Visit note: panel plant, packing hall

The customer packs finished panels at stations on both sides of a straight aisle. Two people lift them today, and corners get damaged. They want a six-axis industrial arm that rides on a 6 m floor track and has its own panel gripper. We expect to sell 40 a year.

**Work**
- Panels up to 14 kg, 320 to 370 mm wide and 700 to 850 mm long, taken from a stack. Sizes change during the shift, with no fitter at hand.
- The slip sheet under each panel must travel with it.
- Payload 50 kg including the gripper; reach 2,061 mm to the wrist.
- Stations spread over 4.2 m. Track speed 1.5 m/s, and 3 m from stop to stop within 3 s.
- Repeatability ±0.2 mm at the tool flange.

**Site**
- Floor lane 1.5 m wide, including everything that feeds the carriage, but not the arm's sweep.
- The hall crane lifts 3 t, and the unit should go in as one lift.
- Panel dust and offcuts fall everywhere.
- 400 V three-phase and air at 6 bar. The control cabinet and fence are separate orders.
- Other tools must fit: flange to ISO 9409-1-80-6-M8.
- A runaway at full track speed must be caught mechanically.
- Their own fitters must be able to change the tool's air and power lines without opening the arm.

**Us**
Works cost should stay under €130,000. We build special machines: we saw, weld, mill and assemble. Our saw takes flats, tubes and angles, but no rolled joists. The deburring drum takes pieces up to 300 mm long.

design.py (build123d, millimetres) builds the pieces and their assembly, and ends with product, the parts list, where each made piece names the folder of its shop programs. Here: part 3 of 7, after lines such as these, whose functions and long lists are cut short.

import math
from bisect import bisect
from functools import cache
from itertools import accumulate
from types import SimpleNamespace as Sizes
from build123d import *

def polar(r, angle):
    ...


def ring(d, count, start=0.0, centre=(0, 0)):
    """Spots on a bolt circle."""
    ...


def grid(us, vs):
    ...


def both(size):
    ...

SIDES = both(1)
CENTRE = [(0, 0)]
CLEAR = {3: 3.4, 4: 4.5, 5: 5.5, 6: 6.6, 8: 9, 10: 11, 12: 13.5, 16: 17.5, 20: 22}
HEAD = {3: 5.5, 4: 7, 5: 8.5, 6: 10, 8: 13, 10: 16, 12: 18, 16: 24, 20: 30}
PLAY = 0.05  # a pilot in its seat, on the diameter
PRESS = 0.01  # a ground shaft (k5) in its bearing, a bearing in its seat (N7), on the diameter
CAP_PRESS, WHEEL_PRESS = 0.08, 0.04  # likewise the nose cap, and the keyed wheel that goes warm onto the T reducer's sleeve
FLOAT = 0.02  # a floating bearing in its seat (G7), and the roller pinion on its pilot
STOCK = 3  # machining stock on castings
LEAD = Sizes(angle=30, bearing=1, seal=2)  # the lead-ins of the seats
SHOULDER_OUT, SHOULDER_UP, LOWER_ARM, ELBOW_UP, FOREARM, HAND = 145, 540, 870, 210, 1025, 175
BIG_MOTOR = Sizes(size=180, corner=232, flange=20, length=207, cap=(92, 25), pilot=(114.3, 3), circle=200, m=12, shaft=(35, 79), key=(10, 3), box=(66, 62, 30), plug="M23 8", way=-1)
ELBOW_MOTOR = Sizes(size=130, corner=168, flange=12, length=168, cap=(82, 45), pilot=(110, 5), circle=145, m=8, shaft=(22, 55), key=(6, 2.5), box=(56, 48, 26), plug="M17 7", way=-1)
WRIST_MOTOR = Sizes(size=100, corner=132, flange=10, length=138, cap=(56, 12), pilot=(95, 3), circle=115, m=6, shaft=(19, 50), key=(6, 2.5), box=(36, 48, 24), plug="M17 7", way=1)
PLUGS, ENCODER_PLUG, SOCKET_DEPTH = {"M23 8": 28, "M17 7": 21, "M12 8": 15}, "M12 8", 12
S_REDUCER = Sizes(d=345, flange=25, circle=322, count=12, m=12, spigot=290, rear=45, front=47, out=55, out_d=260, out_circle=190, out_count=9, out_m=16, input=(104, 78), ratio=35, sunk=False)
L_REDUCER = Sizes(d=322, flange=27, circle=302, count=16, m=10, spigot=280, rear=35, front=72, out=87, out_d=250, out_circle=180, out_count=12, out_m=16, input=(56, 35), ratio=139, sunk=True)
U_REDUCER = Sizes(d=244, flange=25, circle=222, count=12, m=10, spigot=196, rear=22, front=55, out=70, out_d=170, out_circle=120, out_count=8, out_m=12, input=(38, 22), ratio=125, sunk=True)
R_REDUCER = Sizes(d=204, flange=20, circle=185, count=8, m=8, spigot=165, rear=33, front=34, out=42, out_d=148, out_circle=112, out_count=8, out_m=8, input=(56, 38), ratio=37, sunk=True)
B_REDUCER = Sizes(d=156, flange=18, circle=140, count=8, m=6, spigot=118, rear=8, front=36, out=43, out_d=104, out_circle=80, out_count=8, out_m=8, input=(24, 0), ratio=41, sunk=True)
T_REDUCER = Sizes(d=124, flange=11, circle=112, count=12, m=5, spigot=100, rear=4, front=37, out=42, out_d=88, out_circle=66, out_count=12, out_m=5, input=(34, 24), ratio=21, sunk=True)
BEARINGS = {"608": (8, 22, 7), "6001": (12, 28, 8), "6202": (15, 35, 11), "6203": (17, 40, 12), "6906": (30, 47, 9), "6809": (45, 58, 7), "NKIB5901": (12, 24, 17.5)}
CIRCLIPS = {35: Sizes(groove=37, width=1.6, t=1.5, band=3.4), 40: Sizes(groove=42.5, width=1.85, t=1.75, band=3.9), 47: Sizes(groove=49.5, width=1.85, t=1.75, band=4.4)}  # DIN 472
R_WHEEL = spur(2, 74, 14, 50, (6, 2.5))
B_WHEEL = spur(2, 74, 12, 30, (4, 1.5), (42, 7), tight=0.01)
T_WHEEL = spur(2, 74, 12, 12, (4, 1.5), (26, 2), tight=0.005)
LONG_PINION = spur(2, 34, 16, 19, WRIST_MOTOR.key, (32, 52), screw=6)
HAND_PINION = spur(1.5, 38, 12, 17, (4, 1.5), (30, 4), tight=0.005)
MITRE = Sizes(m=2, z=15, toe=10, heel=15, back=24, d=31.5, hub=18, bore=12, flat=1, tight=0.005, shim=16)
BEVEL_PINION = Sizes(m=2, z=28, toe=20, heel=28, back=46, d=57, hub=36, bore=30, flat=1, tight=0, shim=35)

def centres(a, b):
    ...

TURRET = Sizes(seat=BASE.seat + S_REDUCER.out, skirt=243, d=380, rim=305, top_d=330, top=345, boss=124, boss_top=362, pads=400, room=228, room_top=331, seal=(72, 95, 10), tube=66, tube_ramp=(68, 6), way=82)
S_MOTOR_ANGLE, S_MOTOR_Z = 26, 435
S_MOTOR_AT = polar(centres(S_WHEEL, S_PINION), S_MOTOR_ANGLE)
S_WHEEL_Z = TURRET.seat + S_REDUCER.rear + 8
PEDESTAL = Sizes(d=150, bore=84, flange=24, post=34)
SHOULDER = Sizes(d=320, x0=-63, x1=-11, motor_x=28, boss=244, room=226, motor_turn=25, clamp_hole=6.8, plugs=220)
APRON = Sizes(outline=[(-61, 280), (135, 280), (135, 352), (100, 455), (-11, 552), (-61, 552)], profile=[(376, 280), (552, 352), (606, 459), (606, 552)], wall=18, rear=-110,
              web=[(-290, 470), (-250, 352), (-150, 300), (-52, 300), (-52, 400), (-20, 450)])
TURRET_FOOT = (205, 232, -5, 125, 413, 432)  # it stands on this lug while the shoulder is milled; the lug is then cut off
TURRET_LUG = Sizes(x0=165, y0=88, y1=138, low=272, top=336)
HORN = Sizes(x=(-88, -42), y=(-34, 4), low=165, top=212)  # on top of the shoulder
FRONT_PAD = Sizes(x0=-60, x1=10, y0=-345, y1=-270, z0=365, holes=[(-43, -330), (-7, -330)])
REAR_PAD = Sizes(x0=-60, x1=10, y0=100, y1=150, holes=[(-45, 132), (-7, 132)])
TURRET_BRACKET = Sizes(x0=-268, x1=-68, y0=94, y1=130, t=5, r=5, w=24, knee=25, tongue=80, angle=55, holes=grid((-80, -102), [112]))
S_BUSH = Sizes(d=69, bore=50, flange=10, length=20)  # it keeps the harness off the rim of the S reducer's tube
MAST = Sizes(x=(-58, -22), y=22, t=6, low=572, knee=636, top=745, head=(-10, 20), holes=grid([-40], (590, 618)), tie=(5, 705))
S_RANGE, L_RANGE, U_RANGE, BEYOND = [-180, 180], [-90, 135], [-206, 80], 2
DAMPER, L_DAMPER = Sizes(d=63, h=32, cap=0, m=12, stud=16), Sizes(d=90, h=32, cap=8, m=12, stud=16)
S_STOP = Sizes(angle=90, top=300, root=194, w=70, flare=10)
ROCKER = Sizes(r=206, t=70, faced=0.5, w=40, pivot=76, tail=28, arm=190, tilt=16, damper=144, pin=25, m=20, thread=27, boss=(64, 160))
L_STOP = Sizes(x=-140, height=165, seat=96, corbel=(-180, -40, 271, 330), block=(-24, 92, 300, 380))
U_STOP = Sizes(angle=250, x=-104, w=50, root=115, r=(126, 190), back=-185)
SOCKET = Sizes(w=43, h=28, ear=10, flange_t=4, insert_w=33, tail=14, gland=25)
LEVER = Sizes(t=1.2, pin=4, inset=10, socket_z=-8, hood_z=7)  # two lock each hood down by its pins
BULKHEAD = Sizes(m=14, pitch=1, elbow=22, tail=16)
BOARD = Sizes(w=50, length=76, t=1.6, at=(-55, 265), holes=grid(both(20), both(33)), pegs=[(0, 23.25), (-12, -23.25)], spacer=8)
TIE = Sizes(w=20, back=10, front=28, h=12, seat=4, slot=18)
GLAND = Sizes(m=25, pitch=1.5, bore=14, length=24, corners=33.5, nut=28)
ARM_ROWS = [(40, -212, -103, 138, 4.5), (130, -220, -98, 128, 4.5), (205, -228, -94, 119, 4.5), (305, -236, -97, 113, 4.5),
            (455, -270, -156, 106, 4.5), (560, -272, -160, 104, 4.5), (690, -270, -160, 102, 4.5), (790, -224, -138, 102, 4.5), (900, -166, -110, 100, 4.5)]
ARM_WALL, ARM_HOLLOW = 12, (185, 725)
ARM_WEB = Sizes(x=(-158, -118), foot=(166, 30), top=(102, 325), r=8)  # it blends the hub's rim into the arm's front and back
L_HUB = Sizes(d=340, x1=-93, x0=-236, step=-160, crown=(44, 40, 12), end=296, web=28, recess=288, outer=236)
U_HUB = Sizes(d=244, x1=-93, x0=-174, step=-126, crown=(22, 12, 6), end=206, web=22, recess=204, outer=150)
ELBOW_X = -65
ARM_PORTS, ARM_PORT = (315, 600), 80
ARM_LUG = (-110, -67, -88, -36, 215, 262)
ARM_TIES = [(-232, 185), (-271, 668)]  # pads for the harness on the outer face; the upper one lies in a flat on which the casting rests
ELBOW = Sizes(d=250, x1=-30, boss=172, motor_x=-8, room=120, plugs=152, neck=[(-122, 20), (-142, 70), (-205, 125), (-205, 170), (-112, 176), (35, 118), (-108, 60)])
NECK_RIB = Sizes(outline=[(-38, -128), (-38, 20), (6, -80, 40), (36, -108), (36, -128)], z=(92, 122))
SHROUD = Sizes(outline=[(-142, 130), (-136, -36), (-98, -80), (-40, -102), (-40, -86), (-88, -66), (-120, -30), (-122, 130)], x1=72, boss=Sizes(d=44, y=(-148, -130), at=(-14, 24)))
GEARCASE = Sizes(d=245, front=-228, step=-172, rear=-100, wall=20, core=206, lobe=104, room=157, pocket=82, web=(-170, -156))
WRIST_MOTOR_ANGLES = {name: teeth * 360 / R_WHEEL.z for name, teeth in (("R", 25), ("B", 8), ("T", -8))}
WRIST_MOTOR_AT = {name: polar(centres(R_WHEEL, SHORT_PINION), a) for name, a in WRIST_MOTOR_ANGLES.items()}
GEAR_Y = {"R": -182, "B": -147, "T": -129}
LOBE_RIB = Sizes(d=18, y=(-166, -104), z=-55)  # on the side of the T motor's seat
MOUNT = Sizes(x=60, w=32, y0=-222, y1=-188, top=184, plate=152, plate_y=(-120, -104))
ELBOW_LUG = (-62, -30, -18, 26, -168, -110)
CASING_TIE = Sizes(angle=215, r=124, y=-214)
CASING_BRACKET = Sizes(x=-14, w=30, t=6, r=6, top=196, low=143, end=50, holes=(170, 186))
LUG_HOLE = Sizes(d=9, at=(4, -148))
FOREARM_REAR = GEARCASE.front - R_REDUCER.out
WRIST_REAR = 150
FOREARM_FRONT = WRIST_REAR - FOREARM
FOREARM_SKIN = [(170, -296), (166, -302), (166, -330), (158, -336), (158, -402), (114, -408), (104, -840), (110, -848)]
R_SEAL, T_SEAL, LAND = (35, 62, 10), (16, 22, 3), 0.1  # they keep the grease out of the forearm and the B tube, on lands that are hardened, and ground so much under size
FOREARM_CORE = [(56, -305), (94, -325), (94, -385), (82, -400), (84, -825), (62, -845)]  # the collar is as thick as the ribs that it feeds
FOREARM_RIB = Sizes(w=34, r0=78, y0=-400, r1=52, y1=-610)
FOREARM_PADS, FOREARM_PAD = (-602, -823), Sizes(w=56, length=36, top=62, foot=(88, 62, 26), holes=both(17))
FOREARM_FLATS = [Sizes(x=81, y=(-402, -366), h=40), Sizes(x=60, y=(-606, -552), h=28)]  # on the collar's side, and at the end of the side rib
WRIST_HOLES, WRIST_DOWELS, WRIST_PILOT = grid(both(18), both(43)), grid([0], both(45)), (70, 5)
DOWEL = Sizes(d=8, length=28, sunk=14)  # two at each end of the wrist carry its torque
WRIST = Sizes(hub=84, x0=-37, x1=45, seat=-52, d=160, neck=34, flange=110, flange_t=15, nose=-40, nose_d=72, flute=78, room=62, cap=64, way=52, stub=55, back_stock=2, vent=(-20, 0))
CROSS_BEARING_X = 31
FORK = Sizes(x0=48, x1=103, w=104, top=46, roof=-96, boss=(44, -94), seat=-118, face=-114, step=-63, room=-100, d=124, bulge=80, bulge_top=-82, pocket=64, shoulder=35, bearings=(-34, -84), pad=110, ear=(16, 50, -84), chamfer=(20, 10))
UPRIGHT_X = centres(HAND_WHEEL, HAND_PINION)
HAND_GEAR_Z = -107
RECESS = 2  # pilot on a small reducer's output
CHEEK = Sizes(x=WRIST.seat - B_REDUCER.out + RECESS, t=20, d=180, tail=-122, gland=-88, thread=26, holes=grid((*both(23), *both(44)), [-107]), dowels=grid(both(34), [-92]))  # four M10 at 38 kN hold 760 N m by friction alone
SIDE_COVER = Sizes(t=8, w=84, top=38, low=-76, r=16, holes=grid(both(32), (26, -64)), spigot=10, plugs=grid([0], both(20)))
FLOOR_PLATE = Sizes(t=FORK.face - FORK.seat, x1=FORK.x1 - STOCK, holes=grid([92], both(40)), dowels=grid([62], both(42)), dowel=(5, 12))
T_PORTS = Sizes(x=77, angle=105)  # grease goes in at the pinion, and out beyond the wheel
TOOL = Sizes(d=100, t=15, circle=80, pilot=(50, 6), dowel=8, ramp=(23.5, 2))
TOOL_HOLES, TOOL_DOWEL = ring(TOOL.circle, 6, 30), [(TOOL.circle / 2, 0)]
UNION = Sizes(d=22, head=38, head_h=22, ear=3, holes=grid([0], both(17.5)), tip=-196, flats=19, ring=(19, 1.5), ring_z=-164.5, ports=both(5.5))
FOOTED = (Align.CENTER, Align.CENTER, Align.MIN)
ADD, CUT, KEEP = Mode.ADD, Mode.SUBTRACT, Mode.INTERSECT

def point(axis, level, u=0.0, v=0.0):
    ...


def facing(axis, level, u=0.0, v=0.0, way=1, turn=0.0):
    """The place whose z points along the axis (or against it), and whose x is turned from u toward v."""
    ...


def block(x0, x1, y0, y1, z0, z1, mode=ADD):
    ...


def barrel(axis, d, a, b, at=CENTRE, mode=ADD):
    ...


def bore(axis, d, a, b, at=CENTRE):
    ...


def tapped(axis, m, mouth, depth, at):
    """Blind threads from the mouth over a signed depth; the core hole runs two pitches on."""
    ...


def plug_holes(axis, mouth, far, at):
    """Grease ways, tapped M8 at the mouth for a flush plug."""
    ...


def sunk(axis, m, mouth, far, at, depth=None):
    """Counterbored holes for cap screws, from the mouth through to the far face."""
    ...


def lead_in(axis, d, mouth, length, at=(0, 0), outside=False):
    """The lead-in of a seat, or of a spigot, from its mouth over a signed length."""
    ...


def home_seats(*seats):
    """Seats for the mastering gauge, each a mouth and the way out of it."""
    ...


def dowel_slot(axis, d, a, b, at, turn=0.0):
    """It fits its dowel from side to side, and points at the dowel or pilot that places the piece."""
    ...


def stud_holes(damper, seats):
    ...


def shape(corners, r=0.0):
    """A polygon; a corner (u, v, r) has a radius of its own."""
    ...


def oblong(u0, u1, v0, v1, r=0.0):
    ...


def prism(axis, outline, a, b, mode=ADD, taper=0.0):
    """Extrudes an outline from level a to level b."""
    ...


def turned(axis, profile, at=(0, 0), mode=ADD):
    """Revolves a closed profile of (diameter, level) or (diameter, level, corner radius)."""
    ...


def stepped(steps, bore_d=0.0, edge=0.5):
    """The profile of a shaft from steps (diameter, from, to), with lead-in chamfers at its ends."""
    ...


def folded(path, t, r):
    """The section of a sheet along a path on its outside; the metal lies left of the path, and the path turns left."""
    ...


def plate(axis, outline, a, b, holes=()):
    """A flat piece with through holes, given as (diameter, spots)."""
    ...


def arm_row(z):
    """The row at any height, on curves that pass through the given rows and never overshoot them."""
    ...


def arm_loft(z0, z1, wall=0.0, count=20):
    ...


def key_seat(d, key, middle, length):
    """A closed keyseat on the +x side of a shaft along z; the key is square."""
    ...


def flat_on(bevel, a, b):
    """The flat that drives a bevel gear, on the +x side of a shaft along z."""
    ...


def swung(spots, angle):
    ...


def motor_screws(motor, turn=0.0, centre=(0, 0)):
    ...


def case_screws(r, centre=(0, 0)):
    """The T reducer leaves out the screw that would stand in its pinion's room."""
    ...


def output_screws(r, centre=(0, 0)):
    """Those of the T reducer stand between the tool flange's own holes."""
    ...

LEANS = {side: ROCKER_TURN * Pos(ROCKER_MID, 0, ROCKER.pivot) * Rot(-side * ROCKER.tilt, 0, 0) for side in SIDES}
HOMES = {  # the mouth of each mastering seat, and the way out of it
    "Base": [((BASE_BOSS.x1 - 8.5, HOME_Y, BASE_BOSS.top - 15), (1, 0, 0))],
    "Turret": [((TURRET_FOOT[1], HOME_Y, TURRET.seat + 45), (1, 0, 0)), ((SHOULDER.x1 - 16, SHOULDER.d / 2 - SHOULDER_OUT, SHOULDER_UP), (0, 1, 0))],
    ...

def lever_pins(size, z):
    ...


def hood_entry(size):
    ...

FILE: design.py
def make_hood(size):
    """The plug's hood, with a gland in its end; z = 0 is the socket's top."""
    x, _, z = hood_entry(size)
    with BuildPart() as part:
        prism("Z", oblong(*both(size.length / 2), *both(SOCKET.w / 2), 4), 0, size.hood)
        fillet(part.edges().group_by(Axis.Z)[-1], 3)
        lever_pins(size, LEVER.hood_z)
        prism("Z", oblong(*both(size.length / 2 - 3.1), *both(SOCKET.w / 2 - 3.1), 2), 1 - SOCKET_DEPTH, 0)
        prism("Z", oblong(*both(size.insert / 2 + 0.1), *both(SOCKET.insert_w / 2 + 0.1), 2), -SOCKET_DEPTH, 0.5, CUT)
        prism("Z", oblong(*both(size.length / 2 - 3), *both(SOCKET.w / 2 - 3), 2), 10, size.hood - 3, CUT)
        barrel("X", size.entry, size.length / 2 - 3, x, [(0, z)])
        bore("X", size.entry - 14, 0, x - 1, [(0, z)])
    return part.part


def make_tool_socket():
    """An M12 plug goes onto each end."""
    b = BULKHEAD
    with BuildPart() as part:
        prism("Z", shape(ring(19.6, 6)), 0, 6)
        turned("Z", stepped([(12, -b.tail - 4, -8), (b.m, -8, 6), (12, 6, b.elbow - 2)]))
    return part.part


def make_harness_bush():
    b = S_BUSH
    with BuildPart() as part:
        turned("Z", [(b.bore, -b.length, 3), (TURRET.tube - 2, -b.length), (TURRET.tube, 1 - b.length), (TURRET.tube, 0), (b.d, 0), (b.d, b.flange, 1), (b.bore, b.flange, 8)])
    return part.part


def make_air_bulkhead():
    """Push-in elbow above, straight push-in below."""
    b = BULKHEAD
    with BuildPart() as part:
        prism("Z", shape(ring(19.6, 6)), 0, 6)
        barrel("Z", b.m, -b.tail, b.elbow + 6)
        barrel("X", b.m - 1, 0, b.elbow, [(0, b.elbow - 2)])
        bore("Z", 6, -b.tail, b.elbow + 1)
        bore("X", 6, 0, b.elbow, [(0, b.elbow - 2)])
    return part.part


def make_backup_board():
    return plate("Z", oblong(*both(BOARD.w / 2), *both(BOARD.length / 2), 2), 0, BOARD.t, [(3.2, BOARD.holes), (2.65, BOARD.pegs)])


def make_board_spacer():
    with BuildPart() as part:
        prism("Z", shape(ring(6.3, 6)), 0, BOARD.spacer)
        barrel("Z", 3, -6, 0)
        bore("Z", 3, 2, BOARD.spacer)
    return part.part


def make_tie_mount():
    """The bundle lies along x; the tie passes under the bridge."""
    with BuildPart() as part:
        prism("Z", oblong(-TIE.back, TIE.front, *both(TIE.w / 2), 3), 0, TIE.h)
        sunk("Z", 6, TIE.h, 0, CENTRE, TIE.h - TIE.seat)
        block(TIE.slot - 5, TIE.slot + 5, *both(TIE.w), TIE.h - 8, TIE.h - 4, CUT)
    return part.part


def make_cable_gland():
    with BuildPart() as part:
        prism("Z", shape(ring(GLAND.corners, 6)), 0, 4)
        turned("Z", [(0, -8), (GLAND.m, -8), (GLAND.m, 4), (GLAND.nut, 4), (GLAND.nut, GLAND.length, 4), (0, GLAND.length)])
        bore("Z", GLAND.bore, -8, GLAND.length)
    return part.part


# ======== Turret
L_AT = (-SHOULDER_OUT, SHOULDER_UP)
SHOULDER_FLOOR = SHOULDER.x0 + L_REDUCER.rear + 3
TURRET_NIPPLES = [polar(90, 140), polar(82, 200)]
L_PLUGS = ring(SHOULDER.plugs, 2, 90 + SHOULDER.motor_turn, L_AT)  # to fill and vent the reducer


def web_seat(side, turn):
    """The seat of the damper that the lower arm's web meets with its front (-1) or back (1) when L has turned so far."""
    (low, z0), (high, z1) = ARM_WEB.foot, ARM_WEB.top
    slope = math.degrees(math.atan2(low - high, z1 - z0))
    face = Pos(L_STOP.x, side * (low - (L_STOP.height - z0) * math.tan(math.radians(slope))), L_STOP.height) * Rot(side * slope, 0, 0)
    return Pos(0, *L_AT) * Rot(turn, 0, 0) * face * facing("Y", side * L_DAMPER.h, way=-side)


L_DAMPERS = [web_seat(-1, L_RANGE[1] + BEYOND), web_seat(1, L_RANGE[0] - BEYOND)]


def s_stop_lug():
    """Each flank lies flat on the rocker where S is stopped."""
    s, far = S_STOP, ROCKER.r + ROCKER.t - 2
    with BuildPart() as part:
        right = [(TURRET.top_d / 2, s.w / 2 + s.flare), (s.root - s.flare / 2, s.w / 2 + s.flare), (s.root + s.flare / 2, s.w / 2), (far, s.w / 2)]
        prism("Z", Rot(0, 0, s.angle) * shape(right + [(u, -v) for u, v in right[::-1]], 3), TURRET.skirt, s.top)
        for side, lean in LEANS.items():
            with Locations(Rot(0, 0, -side * (180 + BEYOND)) * lean * Pos(0, side * ROCKER.w / 2, ROCKER.arm)):
                Box(ROCKER.t + 4, 2 * ROCKER.w, ROCKER.arm, mode=CUT)
    return part.part


def l_stop_seats():
    """A corbel at the front, and a block at the back; each slopes under its damper."""
    for seat, outline in zip(L_DAMPERS, (L_STOP.corbel, L_STOP.block)):
        with BuildPart(mode=Mode.PRIVATE) as part:
            prism("X", oblong(*outline, 2), *[L_STOP.x + u for u in both(L_STOP.seat / 2)])
            with Locations(seat):
                Box(*[L_STOP.seat + 8] * 3, align=FOOTED, mode=CUT)
        yield part.part


@cache
def turret_casting():
    t, s, size = TURRET, SHOULDER, BIG_MOTOR.size / 2
    with BuildPart() as apron:
        turned("Z", [(0, APRON.profile[0][1]), *APRON.profile, (0, APRON.profile[-1][1])])
        prism("Y", shape(APRON.outline), -400, APRON.rear, KEEP)
        with BuildPart(mode=Mode.PRIVATE) as scoop:
            turned("Z", [(0, 330), (450, 330), *[(d - 2 * APRON.wall, z + 8) for d, z in APRON.profile[1:]], (0, APRON.profile[-1][1] + 8)])
            block(s.x1 - 2, 400, -400, 0, 0, 700, KEEP)
        add(scoop.part, mode=CUT)
    with BuildPart() as part:
        turned("Z", [(0, t.skirt - STOCK), (t.d, t.skirt - STOCK), (t.d, t.rim, 8), (t.top_d, t.top, 12), (t.boss + 8, t.top, 6), (t.boss, t.boss_top, 3), (0, t.boss_top)])
        add(apron.part)
        prism("X", shape(APRON.web), s.x0 + 3, s.x1 - 1)
        turned("X", [(0, s.x0 - STOCK), (s.d, s.x0 - STOCK), (s.d, s.x1, 8), (s.boss + 14, s.x1, 10), (s.boss, s.motor_x + STOCK), (0, s.motor_x + STOCK)], L_AT)
        prism("X", Pos(*L_AT) * oblong(*HORN.y, 140, HORN.top, 2), HORN.x[1], s.x1 - 2)
        prism("X", Pos(*L_AT) * oblong(*HORN.y, HORN.low, HORN.top, 2), *HORN.x)
        prism("X", oblong(-30, MAST.y, MAST.low, MAST.knee, 3), MAST.x[0] - 2, MAST.x[1] + 2)
        add([s_stop_lug(), *l_stop_seats()])
        with Locations(L_DAMPERS[0]):
            Cylinder(L_STOP.seat / 2 - 1, 2 * L_DAMPER.h, align=FOOTED, mode=CUT)
        turned("Z", [(0, 284), (PEDESTAL.d, 284, 10), (PEDESTAL.d, S_MOTOR_Z - 5), (0, S_MOTOR_Z - 5)], S_MOTOR_AT)
        prism("Z", oblong(S_MOTOR_AT[0] - size, S_MOTOR_AT[0] + size, S_MOTOR_AT[1] - size, S_MOTOR_AT[1] + size, 24), S_MOTOR_Z - PEDESTAL.flange, S_MOTOR_Z + STOCK)
        barrel("Z", PEDESTAL.post, 292, S_MOTOR_Z - 5, motor_screws(BIG_MOTOR, 0, S_MOTOR_AT)[::3])
        barrel("Z", PEDESTAL.post, 340, S_MOTOR_Z - 5, motor_screws(BIG_MOTOR, 0, S_MOTOR_AT)[1:3])
        prism("Z", oblong(TURRET_LUG.x0, TURRET_FOOT[1], TURRET_LUG.y0, TURRET_LUG.y1, 10), TURRET_LUG.low, TURRET_LUG.top)
        block(*TURRET_FOOT)
        prism("Z", oblong(FRONT_PAD.x0, FRONT_PAD.x1, FRONT_PAD.y0, FRONT_PAD.y1, 10), FRONT_PAD.z0, t.pads)
        prism("Z", oblong(REAR_PAD.x0, REAR_PAD.x1, REAR_PAD.y0, REAR_PAD.y1, 10), t.top - 10, t.pads)
        turned("Z", [(0, 230), (S_REDUCER.spigot - 2 * STOCK, 230), (S_REDUCER.spigot - 2 * STOCK, t.seat + S_REDUCER.rear + 3), (t.room, t.seat + S_REDUCER.rear + 3), (t.room, t.room_top, 4), (t.way, t.room_top), (t.way, t.boss_top + 2), (0, t.boss_top + 2)], mode=CUT)
        bore("Z", PEDESTAL.bore, S_WHEEL_Z - 8, S_MOTOR_Z + 10, [S_MOTOR_AT])
        pilot = BIG_MOTOR.pilot[0] - 2 * STOCK
        turned("X", [(0, -80), (L_REDUCER.spigot - 2 * STOCK, -80), (L_REDUCER.spigot - 2 * STOCK, SHOULDER_FLOOR), (s.room - 70, SHOULDER_FLOOR), (pilot, 2), (pilot, 40), (0, 40)], L_AT, CUT)
    return part.part


def make_turret():
    t, s, size = TURRET, SHOULDER, BIG_MOTOR.size / 2
    with BuildPart() as part:
        add(turret_casting())
        bore("Z", t.d + 1.6, t.skirt - 2 * STOCK, t.skirt)
        bore("Z", S_REDUCER.d + 2, t.skirt, t.seat)
        bore("Z", S_REDUCER.spigot, t.seat, t.seat + S_REDUCER.rear + 1)
        bore("Z", t.seal[1], t.room_top - 1, t.room_top + t.seal[2])
        lead_in("Z", t.seal[1], t.room_top, LEAD.seal)
        tapped("Z", S_REDUCER.m, t.seat, 24, case_screws(S_REDUCER))
        block(S_MOTOR_AT[0] - size - 1, S_MOTOR_AT[0] + size + 1, S_MOTOR_AT[1] - size - 1, S_MOTOR_AT[1] + size + 1, S_MOTOR_Z, S_MOTOR_Z + 2 * STOCK, CUT)
        block(S_MOTOR_AT[0] + size, *TURRET_FOOT[1:], CUT)
        bore("Z", BIG_MOTOR.pilot[0], S_MOTOR_Z - 5, S_MOTOR_Z, [S_MOTOR_AT])
        tapped("Z", BIG_MOTOR.m, S_MOTOR_Z, -24, motor_screws(BIG_MOTOR, 0, S_MOTOR_AT))
        bore("X", s.d + 2, s.x0 - 2 * STOCK, s.x0, [L_AT])
        bore("X", L_REDUCER.spigot, s.x0, s.x0 + L_REDUCER.rear + 1, [L_AT])
        tapped("X", L_REDUCER.m, s.x0, 24, case_screws(L_REDUCER, L_AT))
        bore("X", s.boss + 4, s.motor_x, s.motor_x + 2 * STOCK, [L_AT])
        bore("X", BIG_MOTOR.pilot[0], s.motor_x - 8, s.motor_x, [L_AT])
        tapped("X", BIG_MOTOR.m, s.motor_x, -24, motor_screws(BIG_MOTOR, s.motor_turn, L_AT))
        bore("X", s.clamp_hole, SHOULDER_FLOOR, s.motor_x, motor_screws(BIG_MOTOR, s.motor_turn, L_AT))  # for clamping; the motor's screws go in with sealant
        plug_holes("X", s.motor_x, SHOULDER_FLOOR, L_PLUGS)
        bore("Z", 8, FRONT_PAD.z0, t.pads, FRONT_PAD.holes)
        tapped("Z", 8, t.pads, -18, REAR_PAD.holes)
        bore("Z", 8, t.room_top - 1, t.top, TURRET_NIPPLES)
        tapped("Z", 6, t.top, -14, TURRET_BRACKET.holes)
        tapped("Y", 8, MAST.y, -14, MAST.holes)
        stud_holes(L_DAMPER, L_DAMPERS)
        home_seats(*HOMES["Turret"])
    return part.part


TONGUE_WAY = polar(1, 180 - TURRET_BRACKET.angle)
TONGUE_PATH = [(TURRET_BRACKET.knee + TURRET_BRACKET.tongue * TONGUE_WAY[0], TURRET_BRACKET.tongue * TONGUE_WAY[1]), (TURRET_BRACKET.knee, 0), (TURRET_BRACKET.y1, 0)]


def make_turret_bracket():
    """Its tongue aims the harness at the L axis."""
    b = TURRET_BRACKET
    with BuildPart() as part:
        add(plate("Z", oblong(b.x0, b.x1, b.y0, b.y1), 0, b.t, [(CLEAR[6], b.holes)]))
        prism("X", folded(TONGUE_PATH, b.t, b.r), b.x0, b.x0 + b.w)
    return part.part


def make_harness_mast():
    m, (left, right) = MAST, MAST.head
    bend = m.tie[1] - TIE.back - 5
    outline = shape([(m.x[0], m.low), (m.x[1], m.low), (m.x[1], m.knee, 20), (right, bend, 20), (right, m.top), (left, m.top), (left, bend + 15, 20), (m.x[0], m.knee + 10, 20)], 4)
    return plate("Y", outline, m.y, m.y + m.t, [(CLEAR[8], m.holes), (6, [m.tie])])


# ======== Lower arm
def hub_faces(hub, reducer, seat):
    """Where the reducer's output meets a hub's web, and where the screw heads do."""
    return seat - reducer.out, seat - reducer.out - hub.web


HUBS = [(L_HUB, L_REDUCER, SHOULDER.x0, (0, 0)), (U_HUB, U_REDUCER, ELBOW_X, (0, LOWER_ARM))]


def hub_drains(at):
    return ring(56, 2, 0, at)


@cache
def lower_arm_outside():
    with BuildPart() as part:
        (low, z0), (high, z1) = ARM_WEB.foot, ARM_WEB.top
        prism("X", shape([(-low, z0), (low, z0), (high, z1), (-high, z1)]), *ARM_WEB.x)
        fillet(part.edges().group_by(Axis.Z)[1], ARM_WEB.r)
        add(arm_loft(ARM_ROWS[0][0], ARM_ROWS[-1][0]))
        for hub, _, _, at in HUBS:
            turned("X", [(0, hub.x1), (hub.d, hub.x1 - 2, 4), (hub.d, hub.step), (hub.d - 10, hub.step - 6), (hub.d - 14, hub.x0 + hub.crown[0], hub.crown[1]), (hub.end, hub.x0 + 4, hub.crown[2]), (0, hub.x0)], at)
    return part.part


U_LUG_AT = Pos(0, 0, LOWER_ARM) * Rot(U_STOP.angle, 0, 0)
U_DAMPERS = [U_LUG_AT * facing("Z", side * U_STOP.w / 2, U_STOP.x, sum(U_STOP.r) / 2, side) for side in SIDES]


def u_stop_lug():
    s, tip = U_STOP, U_STOP.x + DAMPER.d / 2
    corners = [(s.back, s.root), (U_HUB.x1 - 4, s.root), (U_HUB.x1 - 4, s.r[0]), (tip, s.r[0], 4), (tip, s.r[1], 10), (s.back, s.r[1])]
    return U_LUG_AT * plate("Z", shape(corners), *both(s.w / 2))


@cache
def lower_arm_casting():
    x0, x1, y0, y1, z0, z1 = ARM_LUG
    with BuildPart() as part:
        add(lower_arm_outside())
        prism("X", oblong(y0, y1, z0, z1, 6), x0, x1)
        add(u_stop_lug())
        for x, z in ARM_TIES:
            prism("X", oblong(*both(TIE.w / 2 + 3), z - TIE.back - 3, z + TIE.front + 3, 5), x, x + 12)
        block(ARM_TIES[1][0], ARM_TIES[1][0] - 10, *both(150), 400, 750, CUT)
        add(arm_loft(*ARM_HOLLOW, ARM_WALL, 14), mode=CUT)
        for z in ARM_PORTS:
            bore("X", ARM_PORT, arm_row(z)[1] - 30, arm_row(z)[2] + 30, [(0, z)])
        for hub, reducer, seat, at in HUBS:
            inner, outer = hub_faces(hub, reducer, seat)
            dish = reducer.out_circle - 3 * reducer.out_m
            turned("X", [(0, hub.x1 + 1), (hub.recess, hub.x1 + 1), (hub.recess, inner + 5, 5), (dish, inner + 5), (dish - 10, inner - 6), (0, inner - 6)], at, CUT)
            turned("X", [(0, hub.x0 - 70), (hub.outer + 8, hub.x0 - 70), (hub.outer, outer - STOCK, 5), (dish, outer - STOCK), (dish - 10, outer + 6), (0, outer + 6)], at, CUT)
    return part.part


def head_ring(reducer):
    return reducer.out_circle + HEAD[reducer.out_m] + 6


def make_lower_arm():
    with BuildPart() as part:
        add(lower_arm_casting())
        for hub, reducer, seat, at in HUBS:
            inner, outer = hub_faces(hub, reducer, seat)
            bore("X", reducer.out_d + PLAY, inner, inner + 6, [at])
            bore("X", head_ring(reducer), outer - STOCK - 1, outer, [at])
            bore("X", CLEAR[reducer.out_m], inner, outer, output_screws(reducer, at))
            bore("X", 8, inner, outer, hub_drains(at))
        for x, z in ARM_TIES:
            tapped("X", 6, x, 10, [(0, z)])
        stud_holes(DAMPER, U_DAMPERS)
        home_seats(*HOMES["Lower arm"])
    return part.part


# ======== Elbow casing
R_AT = (0, ELBOW_UP)
MOTOR_SEATS = {name: (u, v + ELBOW_UP) for name, (u, v) in WRIST_MOTOR_AT.items()}
MOUNT_HOLES = grid(both(MOUNT.x), [(MOUNT.y0 + MOUNT.y1) / 2])
R_NIPPLE = ring(224, 1, 112, R_AT)[0]
U_PLUGS, R_PLUG = ring(ELBOW.plugs, 2, 90), (GEAR_Y["R"] - 6, ELBOW_UP)
WEB_SCREW_Y, WEB_DOG = sum(GEARCASE.web) / 2, Sizes(d=8.2, depth=5, angle=WRIST_MOTOR_ANGLES["R"] - 90)
WEB_BORE = B_WHEEL.hub[0] + 2
WEB_BOSS = 16  # it gives the drill a flat start on the gear case's cone
END_FLOAT = 1.5  # both long shafts are located at the wrist; their rear bearings slide in their seats
T_SEAT_END = GEARCASE.rear - GEARCASE.wall + BEARINGS["6001"][2] + END_FLOAT
CASING_TIE_AT = Plane(point("Y", CASING_TIE.y, *ring(2 * CASING_TIE.r, 1, CASING_TIE.angle, R_AT)[0]), x_dir=(0, 1, 0), z_dir=point("Y", 0, *polar(1, CASING_TIE.angle))).location
CASING_BRACKET_HOLES = grid([CASING_BRACKET.x], CASING_BRACKET.holes)


def seat_square(at, r=0.0, more=0.0):
    half = GEARCASE.lobe / 2 + more
    return oblong(at[0] - half, at[0] + half, at[1] - half, at[1] + half, r)


def u_horn_outline():
    """Each side lies flat on a damper where U is stopped."""
    s, reach = U_STOP, U_STOP.w / 2 + DAMPER.h
    return shape(swung(grid(s.r, [-reach]), s.angle - U_RANGE[1] - BEYOND) + swung(grid(s.r[::-1], [reach]), s.angle - U_RANGE[0] + BEYOND), 3)

@cache
def casing_casting():
    e, g, top = ELBOW, GEARCASE, ELBOW_UP + MOUNT.top
    with BuildPart() as part:
        turned("X", [(0, ELBOW_X - STOCK), (e.d, ELBOW_X - STOCK), (e.d, e.x1, 6), (e.boss + 6, e.x1, 6), (e.boss, e.motor_x + STOCK), (0, e.motor_x + STOCK)])
        prism("X", shape(SHROUD.outline, 5), e.x1 - 8, SHROUD.x1)
        barrel("Y", SHROUD.boss.d, *SHROUD.boss.y, [SHROUD.boss.at])
        prism("X", shape(e.neck, 6), ELBOW_X + 5, e.x1 - 2)
        prism("X", shape([*e.neck[1:4], (-122, 170), (-122, 70)], 6), e.x1 - 8, SHROUD.x1 - 2)
        prism("Z", shape(NECK_RIB.outline), *NECK_RIB.z)
        prism("X", oblong(*ELBOW_LUG[2:], 2), *ELBOW_LUG[:2])
        prism("X", u_horn_outline(), U_STOP.x - DAMPER.d / 2, ELBOW_X + 8)
        turned("Y", [(0, g.front - STOCK), (g.d, g.front - STOCK), (g.d, g.step, 8), (g.core, g.step + 14, 8), (g.core, g.rear, 6), (0, g.rear)], R_AT)
        for name, at in MOTOR_SEATS.items():
            prism("Y", seat_square(at, 20), GEAR_Y["R" if name == "R" else "B"] - 22, g.rear + STOCK)
        barrel("Y", LOBE_RIB.d, *LOBE_RIB.y, [(MOTOR_SEATS["T"][0] + g.lobe / 2, ELBOW_UP + LOBE_RIB.z)])
        barrel("Z", WEB_BOSS, ELBOW_UP + g.room / 2, ELBOW_UP + g.d / 2, [(0, WEB_SCREW_Y)])
        for x in both(MOUNT.x):
            prism("Z", oblong(x - MOUNT.w / 2, x + MOUNT.w / 2, MOUNT.y0, MOUNT.y1, 4), ELBOW_UP + 90, top)
        with Locations(CASING_TIE_AT * Pos((TIE.front - TIE.back) / 2, 0, -4)):
            Box(TIE.front + TIE.back + 4, TIE.w + 4, 8)
        prism("Y", oblong(*both(MOUNT.plate / 2), ELBOW_UP + 80, top, 5), *MOUNT.plate_y)
        turned("X", [(0, -80), (U_REDUCER.spigot - 2 * STOCK, -80), (U_REDUCER.spigot - 2 * STOCK, ELBOW_X + U_REDUCER.rear + 3), (e.room, ELBOW_X + U_REDUCER.rear + 3), (ELBOW_MOTOR.pilot[0] - 2 * STOCK, e.x1 + 4), (ELBOW_MOTOR.pilot[0] - 2 * STOCK, 0), (0, 0)], mode=CUT)
        bore("Y", g.room, g.front - 10, g.rear - g.wall, [R_AT])
        for name, at in MOTOR_SEATS.items():
            bore("Y", g.pocket, GEAR_Y["R" if name == "R" else "B"] - 12, g.rear + 10, [at])
    return part.part


def make_casing():
    e, g = ELBOW, GEARCASE
    with BuildPart() as part:
        add(casing_casting())
        bore("X", e.d + 2, ELBOW_X - 2 * STOCK, ELBOW_X)
        bore("X", U_REDUCER.spigot, ELBOW_X, ELBOW_X + U_REDUCER.rear + 1)
        tapped("X", U_REDUCER.m, ELBOW_X, 24, case_screws(U_REDUCER))
        bore("X", e.boss + 4, e.motor_x, e.motor_x + 2 * STOCK)
        bore("X", ELBOW_MOTOR.pilot[0], e.x1 - 4, e.motor_x)
        tapped("X", ELBOW_MOTOR.m, e.motor_x, -21, motor_screws(ELBOW_MOTOR))
        bore("Y", g.d + 2, g.front - 2 * STOCK, g.front, [R_AT])
        bore("Y", R_REDUCER.spigot, g.front, g.web[1], [R_AT])
        bore("Y", BEARINGS["6001"][1] + FLOAT, g.rear - g.wall - 1, T_SEAT_END, [R_AT])
        lead_in("Y", BEARINGS["6001"][1] + FLOAT, g.rear - g.wall, LEAD.bearing, R_AT)
        bore("Y", BEARINGS["6001"][1] - 5, g.rear - g.wall, T_SEAT_END + 1, [R_AT])  # it clears the inner ring
        tapped("Y", R_REDUCER.m, g.front, 19, case_screws(R_REDUCER, R_AT))
        for at in MOTOR_SEATS.values():
            prism("Y", seat_square(at, more=1), g.rear, g.rear + 2 * STOCK, CUT)
            bore("Y", WRIST_MOTOR.pilot[0], g.rear - 5, g.rear, [at])
            tapped("Y", WRIST_MOTOR.m, g.rear, -13, motor_screws(WRIST_MOTOR, 0, at))
        tapped("Z", 6, ELBOW_UP + MOUNT.top, -14, MOUNT_HOLES)
        bore("Y", 6, g.rear - g.wall, g.rear, CASING_BRACKET_HOLES)
        bore("X", LUG_HOLE.d, *ELBOW_LUG[:2], [LUG_HOLE.at])
        home_seats(*HOMES["Casing"])
        with Locations(CASING_TIE_AT):
            Hole(3, 10)
            Hole(2.5, 12)
        bore("Z", 8, ELBOW_UP + 70, ELBOW_UP + g.d, [(0, WEB_SCREW_Y)])
        bore("Y", 8, g.front, GEAR_Y["R"] - 12, [R_NIPPLE])
        plug_holes("X", e.motor_x, ELBOW_X + U_REDUCER.rear + 3, U_PLUGS)
        plug_holes("X", g.d / 2, g.room / 2, [R_PLUG])
    return part.part


CASING_BRACKET_PATH = [(GEARCASE.rear, CASING_BRACKET.top), (GEARCASE.rear, CASING_BRACKET.low), (CASING_BRACKET.end, CASING_BRACKET.low)]


def make_casing_bracket():
    b = CASING_BRACKET
    with BuildPart() as part:
        prism("X", folded(CASING_BRACKET_PATH, b.t, b.r), b.x - b.w / 2, b.x + b.w / 2)
        bore("Y", CLEAR[6], GEARCASE.rear - 10, GEARCASE.rear + 10, CASING_BRACKET_HOLES)
    return part.part


def make_bearing_web():
    """It carries the B tube's rear bearing; the notch passes the R pinion, and a screw in the hole in its rim clocks it. Its front is z = 0."""
    t, (_, seat, width), d = GEARCASE.web[1] - GEARCASE.web[0], BEARINGS["6906"], R_REDUCER.spigot - 2 * PLAY
    with BuildPart() as part:
        turned("Z", stepped([(d, 0, t)], WEB_BORE, edge=1))
        bore("Z", seat + FLOAT, 0, width + END_FLOAT)
        lead_in("Z", seat + FLOAT, 0, LEAD.bearing)
        bore("Z", GEARCASE.pocket - 4, 0, t, [(centres(R_WHEEL, LONG_PINION), 0)])
        with Locations(Rot(0, 0, WEB_DOG.angle) * facing("X", d / 2 - WEB_DOG.depth, 0, t / 2)):
            Cylinder(WEB_DOG.d / 2, d, align=FOOTED, mode=CUT)
    return part.part


# ======== Forearm
PAD_HOLES = grid(FOREARM_PAD.holes, FOREARM_PADS)
R_SEAL_Y = FOREARM_REAR - 1


@cache
def forearm_outside():
    rib, pad, rear, front = FOREARM_RIB, FOREARM_PAD, FOREARM_REAR + RECESS + STOCK, FOREARM_FRONT - STOCK
    with BuildPart() as ribs:
        turned("Y", [(0, rib.y0 + 8), (2 * rib.r0 - 2, rib.y0 + 8), (2 * rib.r0 - 4, rib.y0 - 30), (2 * rib.r1, rib.y1), (0, rib.y1)])
        w, r = rib.w / 2, rib.r0 + 4
        quarter = [(r, w), (w + 4, w), (w - 1, r)]
        prism("Y", shape([*quarter, *[(-u, v) for u, v in quarter[::-1]], *[(-u, -v) for u, v in quarter], *[(u, -v) for u, v in quarter[::-1]]]), rib.y1 - 1, rib.y0 + 9, KEEP)
    with BuildPart() as saddle:
        w, length, low = pad.foot
        prism("Y", shape([(-w / 2, low), (w / 2, low), (pad.w / 2, pad.top), (-pad.w / 2, pad.top)]), *both(length))
        prism("X", shape([(-length / 2, low), (length / 2, low), (pad.length / 2, pad.top), (-pad.length / 2, pad.top)]), *both(w), KEEP)
    with BuildPart() as part:
        turned("Y", [(0, rear), (FOREARM_SKIN[0][0], rear), *FOREARM_SKIN, (FOREARM_SKIN[-1][0], front), (0, front)])
        add(ribs.part)
        for y in FOREARM_PADS:
            add(Pos(0, y, 0) * saddle.part)
        for flat in FOREARM_FLATS:
            prism("X", oblong(*flat.y, *both(flat.h / 2), 3), 0, flat.x)
    return part.part


@cache
def forearm_core():
    rear, front = FOREARM_REAR + 30, FOREARM_FRONT - 30
    with BuildPart() as part:
        turned("Y", [(0, rear), (FOREARM_CORE[0][0], rear), *FOREARM_CORE, (FOREARM_CORE[-1][0], front), (0, front)])
    return part.part


@cache
def forearm_casting():
    with BuildPart() as part:
        add(forearm_outside())
        add(forearm_core(), mode=CUT)
    return part.part


def make_forearm():
    with BuildPart() as part:
        add(forearm_casting())
        bore("Y", 200, FOREARM_REAR + RECESS, FOREARM_REAR + 10)
        bore("Y", R_REDUCER.out_d + PLAY, FOREARM_REAR, FOREARM_REAR + RECESS)
        tapped("Y", R_REDUCER.out_m, FOREARM_REAR, -20, output_screws(R_REDUCER))
        bore("Y", R_SEAL[1], FOREARM_REAR, R_SEAL_Y - R_SEAL[2])
        lead_in("Y", R_SEAL[1], FOREARM_REAR, -LEAD.seal)
        bore("Y", 200, FOREARM_FRONT - 10, FOREARM_FRONT)
        bore("Y", WRIST_PILOT[0], FOREARM_FRONT, FOREARM_FRONT + WRIST_PILOT[1] + 1)
        tapped("Y", 8, FOREARM_FRONT, 20, WRIST_HOLES)
        bore("Y", DOWEL.d, FOREARM_FRONT, FOREARM_FRONT + DOWEL.sunk + 2, WRIST_DOWELS)
        tapped("Z", 6, FOREARM_PAD.top, -11, PAD_HOLES)
        home_seats(*HOMES["Forearm"])
    return part.part


# Shafts in the forearm; z runs from the wrist's centre to the rear
def from_wrist(y):
    return y + FOREARM


B_TUBE = Sizes(d=35, bore=20, nose=BEVEL_PINION.toe, shoulder=BEVEL_PINION.back + BEARINGS["6906"][2], rear=from_wrist(GEARCASE.web[0]), end=from_wrist(GEAR_Y["B"] + B_WHEEL.face / 2), key=16)
B_LAND = (from_wrist(R_SEAL_Y - R_SEAL[2] - 5), from_wrist(R_SEAL_Y + 5))
B_RAMP = [(B_TUBE.d - 3, B_TUBE.shoulder, B_TUBE.shoulder + 0.5), (B_TUBE.d, B_TUBE.shoulder + 6, B_TUBE.shoulder + 7)]  # 15 degrees open the R seal's lip
# A bush at its middle steadies the T shaft in the tube: it whirls at 10,000 rpm, and runs at 2,060
T_SHAFT = Sizes(d=16, nose=MITRE.toe + 1, shoulder=MITRE.back + BEARINGS["NKIB5901"][2], rear=from_wrist(GEAR_Y["T"] - T_WHEEL.face / 2), end=from_wrist(GEARCASE.rear - GEARCASE.wall + 7), key=12)
T_LAND = (T_SHAFT.rear - 16, T_SHAFT.rear - 4)
T_RAMP = (T_SHAFT.d - 2, T_SHAFT.rear - 0.5, T_SHAFT.rear)  # likewise the T seal's
STEADY = Sizes(d=B_TUBE.bore - 0.5, length=20, tight=0.2, z=(T_SHAFT.shoulder + T_SHAFT.end) / 2)  # it swells as it is pressed on, and keeps its grip when warm
MITRE_SEAT = MITRE.bore + PRESS
B_KEY_Z, T_KEY_Z = B_TUBE.end - 10, T_SHAFT.rear + 7.5


def make_b_tube():
    t = B_TUBE
    with BuildPart() as part:
        turned("Z", stepped([(BEVEL_PINION.bore + PRESS, t.nose, t.shoulder), B_RAMP[0], (t.d, B_RAMP[1][1], B_LAND[0]), (t.d - LAND, *B_LAND), (t.d, B_LAND[1], t.rear), (B_WHEEL.bore + PRESS, t.rear, t.end)], t.bore))
        bore("Z", BEARINGS["NKIB5901"][1] - PRESS, t.nose, T_SHAFT.shoulder)
        bore("Z", T_SEAL[1], t.end - T_SEAL[2], t.end)
        lead_in("Z", BEARINGS["NKIB5901"][1] - PRESS, t.nose, LEAD.bearing)
        lead_in("Z", T_SEAL[1], t.end, -LEAD.bearing / 2)
        flat_on(BEVEL_PINION, t.nose, BEVEL_PINION.back)
        key_seat(B_WHEEL.bore, B_WHEEL.key, B_KEY_Z, t.key)
    return part.part


def make_t_shaft():
    t = T_SHAFT
    with BuildPart() as part:
        turned("Z", stepped([(MITRE_SEAT, t.nose, t.shoulder), (t.d, t.shoulder, T_LAND[0]), (t.d - LAND, *T_LAND), T_RAMP, (T_WHEEL.bore + PRESS, t.rear, t.end)]))
        flat_on(MITRE, t.nose, MITRE.back)
        key_seat(T_WHEEL.bore, T_WHEEL.key, T_KEY_Z, t.key)
    return part.part


def make_steady_bush():
    with BuildPart() as part:
        turned("Z", stepped([(STEADY.d, *both(STEADY.length / 2))], T_SHAFT.d - STEADY.tight))
        for side in SIDES:
            lead_in("Z", T_SHAFT.d - STEADY.tight, side * STEADY.length / 2, -side * LEAD.bearing / 2)
    return part.part


# ======== Wrist
# The cross shaft stands in the wrist body and in the side cover, 60 apart: at T's peak its 6202 takes 2.0 kN of the 3.7 that it bears, its 608 0.8 of 1.4
CROSS_END, CROSS_CLIP_X, CROSS_TAIL_X = UPRIGHT_X - MITRE.back, CROSS_BEARING_X + BEARINGS["6202"][2], FORK.x1 - SIDE_COVER.spigot
UPRIGHT_CLIP_Z = FORK.bearings[1] - BEARINGS["6203"][2]
TUBE_SEAT_Y, WASHER_FACE = 40, (WRIST.neck + 0.5, WRIST_REAR - WRIST.flange_t)
T_PORTS_AT = [facing("Y", -FORK.w / 2, T_PORTS.x, HAND_GEAR_Z, -1), Rot(0, 0, T_PORTS.angle) * facing("X", FORK.d / 2, 0, HAND_GEAR_Z)]
T_PORT_DEPTHS = [FORK.w / 2 - FORK.pocket / 2 + 1, FORK.d / 2 - T_REDUCER.spigot / 2 + 1]


@cache
def wrist_body_casting():
    w, flange = WRIST, WRIST_REAR - WRIST.flange_t - WRIST.back_stock
    with BuildPart() as part:
        turned("X", [(0, w.seat - STOCK), (w.d, w.seat - STOCK), (w.d, w.x0, 4), (w.hub, w.x0, 5), (w.hub, w.x1 - 2, 6), (BEARINGS["6809"][0] + 2 * STOCK, w.x1 - 2), (BEARINGS["6809"][0] + 2 * STOCK, w.stub + STOCK), (0, w.stub + STOCK)])
        prism("Y", oblong(w.x0 - 4, w.x1 - 3, *both(w.neck), 10), 0, flange + 1)
        prism("Z", shape([(w.x0 - 12, 70), (w.x0, 70), (w.x0, flange + 1), (w.x0 - 18, flange + 1)]), *both(14))
        turned("Y", [(0, flange), (w.flange, flange, 3), (w.flange, WRIST_REAR + STOCK), (WRIST_PILOT[0] + 2 * STOCK, WRIST_REAR + STOCK), (WRIST_PILOT[0] + 2 * STOCK, WRIST_REAR + WRIST_PILOT[1] + STOCK), (0, WRIST_REAR + WRIST_PILOT[1] + STOCK)])
        barrel("Y", w.nose_d, w.nose - STOCK, 0)
        bore("Y", w.flute, -w.d, w.nose - STOCK)  # it passes the tool holder
        bore("X", w.room, w.seat - 10, 22)
        turned("Y", [(0, w.nose - 10), (w.room - 3, w.nose - 10), (w.room - 3, 36), (BEARINGS["6906"][1] - 6, 42), (BEARINGS["6906"][1] - 6, 60), (w.way, 66), (w.way, 170), (0, 170)], mode=CUT)
    return part.part


def make_wrist_body():
    w, rear = WRIST, WRIST_REAR + WRIST_PILOT[1]
    with BuildPart() as part:
        add(wrist_body_casting())
        block(w.seat - 2 * STOCK, w.seat, -w.d, 2 * w.d, *both(w.d), CUT)
        bore("X", B_REDUCER.spigot, w.seat, w.seat + B_REDUCER.rear + 1)
        tapped("X", B_REDUCER.m, w.seat, 17, case_screws(B_REDUCER))
        turned("X", [(0, w.stub), (BEARINGS["6809"][0] + PRESS, w.stub), (BEARINGS["6809"][0] + PRESS, FORK.x0), (70, FORK.x0), (70, w.stub + 10), (0, w.stub + 10)], mode=CUT)
        _, seat, _ = BEARINGS["6202"]
        bore("X", seat - PRESS, CROSS_BEARING_X, w.stub)
        bore("X", seat - 3, 10, CROSS_BEARING_X)
        lead_in("X", seat - PRESS, w.stub, -LEAD.bearing)
        lead_in("X", BEARINGS["6809"][0] + PRESS, w.stub, -LEAD.bearing, outside=True)
        bore("X", CIRCLIPS[seat].groove, CROSS_CLIP_X, CROSS_CLIP_X + CIRCLIPS[seat].width)
        bore("Y", w.nose_d + 1, w.nose - 2 * STOCK, w.nose)
        bore("Y", w.cap, w.nose, w.nose + 7)
        turned("Y", [(0, rear), (WRIST_PILOT[0] - PLAY, rear), (WRIST_PILOT[0] - PLAY, WRIST_REAR), (w.flange + 2, WRIST_REAR), (w.flange + 2, rear + 10), (0, rear + 10)], mode=CUT)
        _, seat, _ = BEARINGS["6906"]
        bore("Y", seat - PRESS, 30, B_TUBE.shoulder)
        lead_in("Y", seat - PRESS, TUBE_SEAT_Y, LEAD.bearing)
        bore("Y", CIRCLIPS[seat].groove, BEVEL_PINION.back - CIRCLIPS[seat].width, BEVEL_PINION.back)
        home_seats(*HOMES["Wrist body"])
        bore("Z", 8, w.hub / 2, w.room / 2 - 4, [w.vent])
        for side in SIDES:
            block(*both(w.flange / 2), WASHER_FACE[1] - 2 * w.back_stock, WASHER_FACE[1], side * WASHER_FACE[0], side * w.flange, CUT)
        bore("Y", CLEAR[8], WRIST_REAR - w.flange_t, WRIST_REAR, WRIST_HOLES)
        for at in WRIST_DOWELS:
            dowel_slot("Y", DOWEL.d, WASHER_FACE[1], WRIST_REAR, at, 90)
    return part.part


def make_nose_cap():
    """Its thread takes the grease plug, and the puller."""
    with BuildPart() as part:
        turned("Z", stepped([(WRIST.cap + CAP_PRESS, -6, 0), (WRIST.nose_d - 2, 0, 4)], 8, edge=1))
    return part.part


CROSS_STEPS = [(MITRE_SEAT, MITRE.toe + 1, MITRE.back), (MITRE.hub, MITRE.back, CROSS_BEARING_X), (BEARINGS["6202"][0] + PRESS, CROSS_BEARING_X, CROSS_END), (MITRE_SEAT, CROSS_END, UPRIGHT_X - MITRE.toe - 1),
               (MITRE.bore - 2 * MITRE.flat - 0.2, UPRIGHT_X - MITRE.toe - 1, CROSS_TAIL_X), (BEARINGS["608"][0] + PRESS / 2, CROSS_TAIL_X, CROSS_TAIL_X + BEARINGS["608"][2])]


def make_cross_shaft():
    """z is the distance from the forearm's axis."""
    with BuildPart() as part:
        turned("Z", stepped(CROSS_STEPS))
        flat_on(MITRE, *CROSS_STEPS[0][1:])
        flat_on(MITRE, *CROSS_STEPS[3][1:])
    return part.part


UPRIGHT_END = HAND_PINION.face / 2 - HAND_GEAR_Z
UPRIGHT_KEY = (UPRIGHT_END - 8.5, 12)


def make_upright_shaft():
    """z is the distance below the B axis."""
    journal, _, width = BEARINGS["6203"]
    upper, lower = width - FORK.bearings[0], -FORK.bearings[1]
    with BuildPart() as part:
        turned("Z", stepped([(MITRE_SEAT, MITRE.toe + 1, MITRE.back), (journal + PRESS, MITRE.back, upper), (journal + 5, upper, lower), (journal + PRESS, lower, UPRIGHT_END)]))
        flat_on(MITRE, MITRE.toe, MITRE.back)
        key_seat(journal, HAND_PINION.key, *UPRIGHT_KEY)
    return part.part


def side_cover_outline():
    c = SIDE_COVER
    return oblong(*both(c.w / 2), c.low, c.top, c.r)


@cache
def fork_casting():
    f, low = FORK, FORK.face - STOCK
    with BuildPart() as part:
        turned("Z", [(0, low), (f.d, low), (f.d, f.roof, 4), (f.boss[0] + 4, f.roof), (f.boss[0], f.boss[1]), (0, f.boss[1])])
        for under, x0, x1 in ((f.seat, CHEEK.x - STOCK, f.step), (low, f.step, -20)):
            prism("X", shape([(-f.pad / 2, under), (f.pad / 2, under), (f.pad / 2, f.roof - 0.5, 4), (-f.pad / 2, f.roof - 0.5, 4)]), x0, x1)
        for side in SIDES:
            prism("X", oblong(side * f.ear[0], side * f.ear[1], f.roof - 6, f.ear[2], 4), CHEEK.x - STOCK, WRIST.seat)
        prism("X", shape([(-f.w / 2, low), (f.w / 2, low), (f.w / 2, f.top, 26), (-f.w / 2, f.top, 26)]), f.x0, f.x1 - STOCK)
        for side in SIDES:
            (along, across), x, y = f.chamfer, f.x1 - STOCK, side * f.w / 2
            prism("Z", shape([(x - 2 * along, y + side * across), (x + along, y - 2 * side * across), (x + along, y + side * across)]), f.bulge_top, f.top, CUT)
        prism("X", side_cover_outline(), f.x1 - 10, f.x1 + STOCK)
        prism("X", oblong(*both(f.w / 2 - 6), low, f.roof - 0.5), 20, f.x0 + 2)
        turned("Z", [(0, low), (f.bulge, low), (f.bulge, f.bulge_top, 8), (0, f.bulge_top)], (UPRIGHT_X, 0))
        bore("X", BEARINGS["6809"][1] - 2 * STOCK, f.x0 - 5, f.x1 + 10)
        bore("Z", T_REDUCER.spigot - 2 * STOCK, low - 1, f.room - STOCK)
    return part.part


def make_fork():
    f, upright = FORK, [(UPRIGHT_X, 0)]
    with BuildPart() as part:
        add(fork_casting())
        block(f.step, 150, -100, 100, f.seat, f.face, CUT)
        bore("Z", T_REDUCER.spigot, f.face, f.room)
        bore("Z", f.pocket, f.face, f.room, upright)
        _, seat, _ = BEARINGS["6203"]
        bore("Z", seat - PRESS, f.room, f.bearings[0], upright)
        lead_in("Z", seat - PRESS, f.room, LEAD.bearing, upright[0])
        bore("Z", CIRCLIPS[seat].groove, UPRIGHT_CLIP_Z - CIRCLIPS[seat].width, UPRIGHT_CLIP_Z, upright)
        bore("Z", f.shoulder, f.bearings[0], -18, upright)
        bore("Z", UNION.d, f.room, f.boss[1])
        bore("Z", 4, f.room, f.boss[1], UNION.holes)
        tapped("Z", T_REDUCER.m, f.face, 12, case_screws(T_REDUCER))
        tapped("Z", 4, f.face, 10, FLOOR_PLATE.holes)
        bore("Z", FLOOR_PLATE.dowel[0], f.face, f.seat + FLOOR_PLATE.dowel[1] + 2, FLOOR_PLATE.dowels)
        for port, depth in zip(T_PORTS_AT, T_PORT_DEPTHS):
            with Locations(port):
                Hole(4, depth)
        block(f.x1, f.x1 + 10, *both(f.w), SIDE_COVER.low - 1, f.top, CUT)
        bore("X", BEARINGS["6809"][1] - PRESS, f.x0 - 1, f.x1)
        for mouth, way in zip((f.x1, f.x0), SIDES):
            lead_in("X", BEARINGS["6809"][1] - PRESS, mouth, way * LEAD.bearing)
        tapped("X", 5, f.x1, -12, SIDE_COVER.holes)
        block(CHEEK.x - 10, CHEEK.x, *both(f.w), f.seat - 5, 0, CUT)
        tapped("X", 10, CHEEK.x, CHEEK.thread, CHEEK.holes)
        home_seats(*HOMES["Fork"])
        bore("X", DOWEL.d, CHEEK.x, CHEEK.x + DOWEL.sunk + 1, CHEEK.dowels)
        bore("X", DOWEL.d - 0.2, CHEEK.x, CHEEK.x + DOWEL.sunk + 2, CHEEK.dowels)  # the drill runs on beyond the reamer
    return part.part


def cheek_outline():
    with BuildSketch() as sketch:
        Circle(CHEEK.d / 2)
        add(shape([(-76, -46), (-FORK.pad / 2 - 2, CHEEK.tail, 12), (FORK.pad / 2 + 2, CHEEK.tail, 12), (76, -46)]))
    return sketch.sketch


def make_fork_cheek():
    outer = CHEEK.x - CHEEK.t
    with BuildPart() as part:
        prism("X", cheek_outline(), outer, CHEEK.x)
        bore("X", B_REDUCER.out_d + PLAY, CHEEK.x - RECESS, CHEEK.x)
        bore("X", CLEAR[8], outer, CHEEK.x, output_screws(B_REDUCER))
        bore("X", CLEAR[10], outer, CHEEK.x, CHEEK.holes)
        bore("X", DOWEL.d, outer, CHEEK.x, CHEEK.dowels[:1])
        dowel_slot("X", DOWEL.d, outer, CHEEK.x, CHEEK.dowels[1])
        bore("X", GLAND.m, outer, CHEEK.x, [(0, CHEEK.gland)])
        home_seats(*HOMES["Fork cheek"])
    return part.part


def make_side_cover():
    """Its spigot centres it in the fork, and holds the cross shaft's floating bearing. The mitres are greased through one plug's hole, and the old grease leaves by the other."""
    _, seat, width = BEARINGS["608"]
    with BuildPart() as part:
        prism("X", side_cover_outline(), 0, SIDE_COVER.t)
        barrel("X", BEARINGS["6809"][1] - PRESS - FLOAT, -SIDE_COVER.spigot, 0)
        bore("X", seat + FLOAT, -SIDE_COVER.spigot, width + END_FLOAT - SIDE_COVER.spigot)
        sunk("X", 5, SIDE_COVER.t, 0, SIDE_COVER.holes, 5)
        lead_in("X", seat + FLOAT, -SIDE_COVER.spigot, LEAD.bearing)
        plug_holes("X", SIDE_COVER.t, -SIDE_COVER.spigot, SIDE_COVER.plugs)
    return part.part


def floor_plate_outline():
    with BuildSketch() as sketch:
        Circle(FORK.d / 2)
        add(oblong(20, FLOOR_PLATE.x1, *both(FORK.w / 2), 3))
        with Locations((UPRIGHT_X, 0)):
            Circle(FORK.bulge / 2)
    return sketch.sketch


def make_floor_plate():
    p = FLOOR_PLATE
    with BuildPart() as part:
        add(plate("Z", floor_plate_outline(), 0, p.t, [(T_REDUCER.spigot, CENTRE), (CLEAR[T_REDUCER.m], case_screws(T_REDUCER)), (CLEAR[4], p.holes), (p.dowel[0], p.dowels[:1])]))
        dowel_slot("Z", p.dowel[0], 0, p.t, p.dowels[1], 90)
    return part.part


def make_tool_flange():
    """Its face is z = 0; a ramp leads the union's O-ring into its bore."""
    top, (mouth, ramp) = TOOL.t + RECESS, TOOL.ramp
    with BuildPart() as part:
        turned("Z", [(UNION.d, TOOL.pilot[1]), (TOOL.pilot[0], TOOL.pilot[1]), (TOOL.pilot[0], 0.5), (TOOL.pilot[0] + 1, 0), (TOOL.d - 2, 0), (TOOL.d, 1), (TOOL.d, top), (T_REDUCER.out_d + PLAY, top), (T_REDUCER.out_d + PLAY, TOOL.t), (mouth, TOOL.t), (UNION.d, TOOL.t - ramp)])
        sunk("Z", T_REDUCER.out_m, 0, TOOL.t, output_screws(T_REDUCER))
        bore("Z", 8, 0, top, TOOL_HOLES)
        bore("Z", TOOL.dowel, 0, top, TOOL_DOWEL)
        home_seats(*HOMES["Tool flange"])
    return part.part


UNION_SPLIT = FORK.seat - 20


def make_union_stator():
    """Rotary union with slip ring, in the hollow T reducer"""
    top = FORK.boss[1]
    with BuildPart() as part:
        add(plate("Z", oblong(*both(6), *both(FORK.boss[0] / 2), 4), top, top + UNION.ear, [(CLEAR[4], UNION.holes)]))
        prism("Z", oblong(*both(UNION.head / 2), *both(13), 4), top, top + UNION.head_h)
        barrel("Z", UNION.d - PLAY, UNION_SPLIT, top)
        turned("Z", stepped([(12.1, UNION_SPLIT - 1, UNION_SPLIT + 20), (17, UNION_SPLIT + 20, UNION_SPLIT + 30.1)], edge=0.1), mode=CUT)
    return part.part
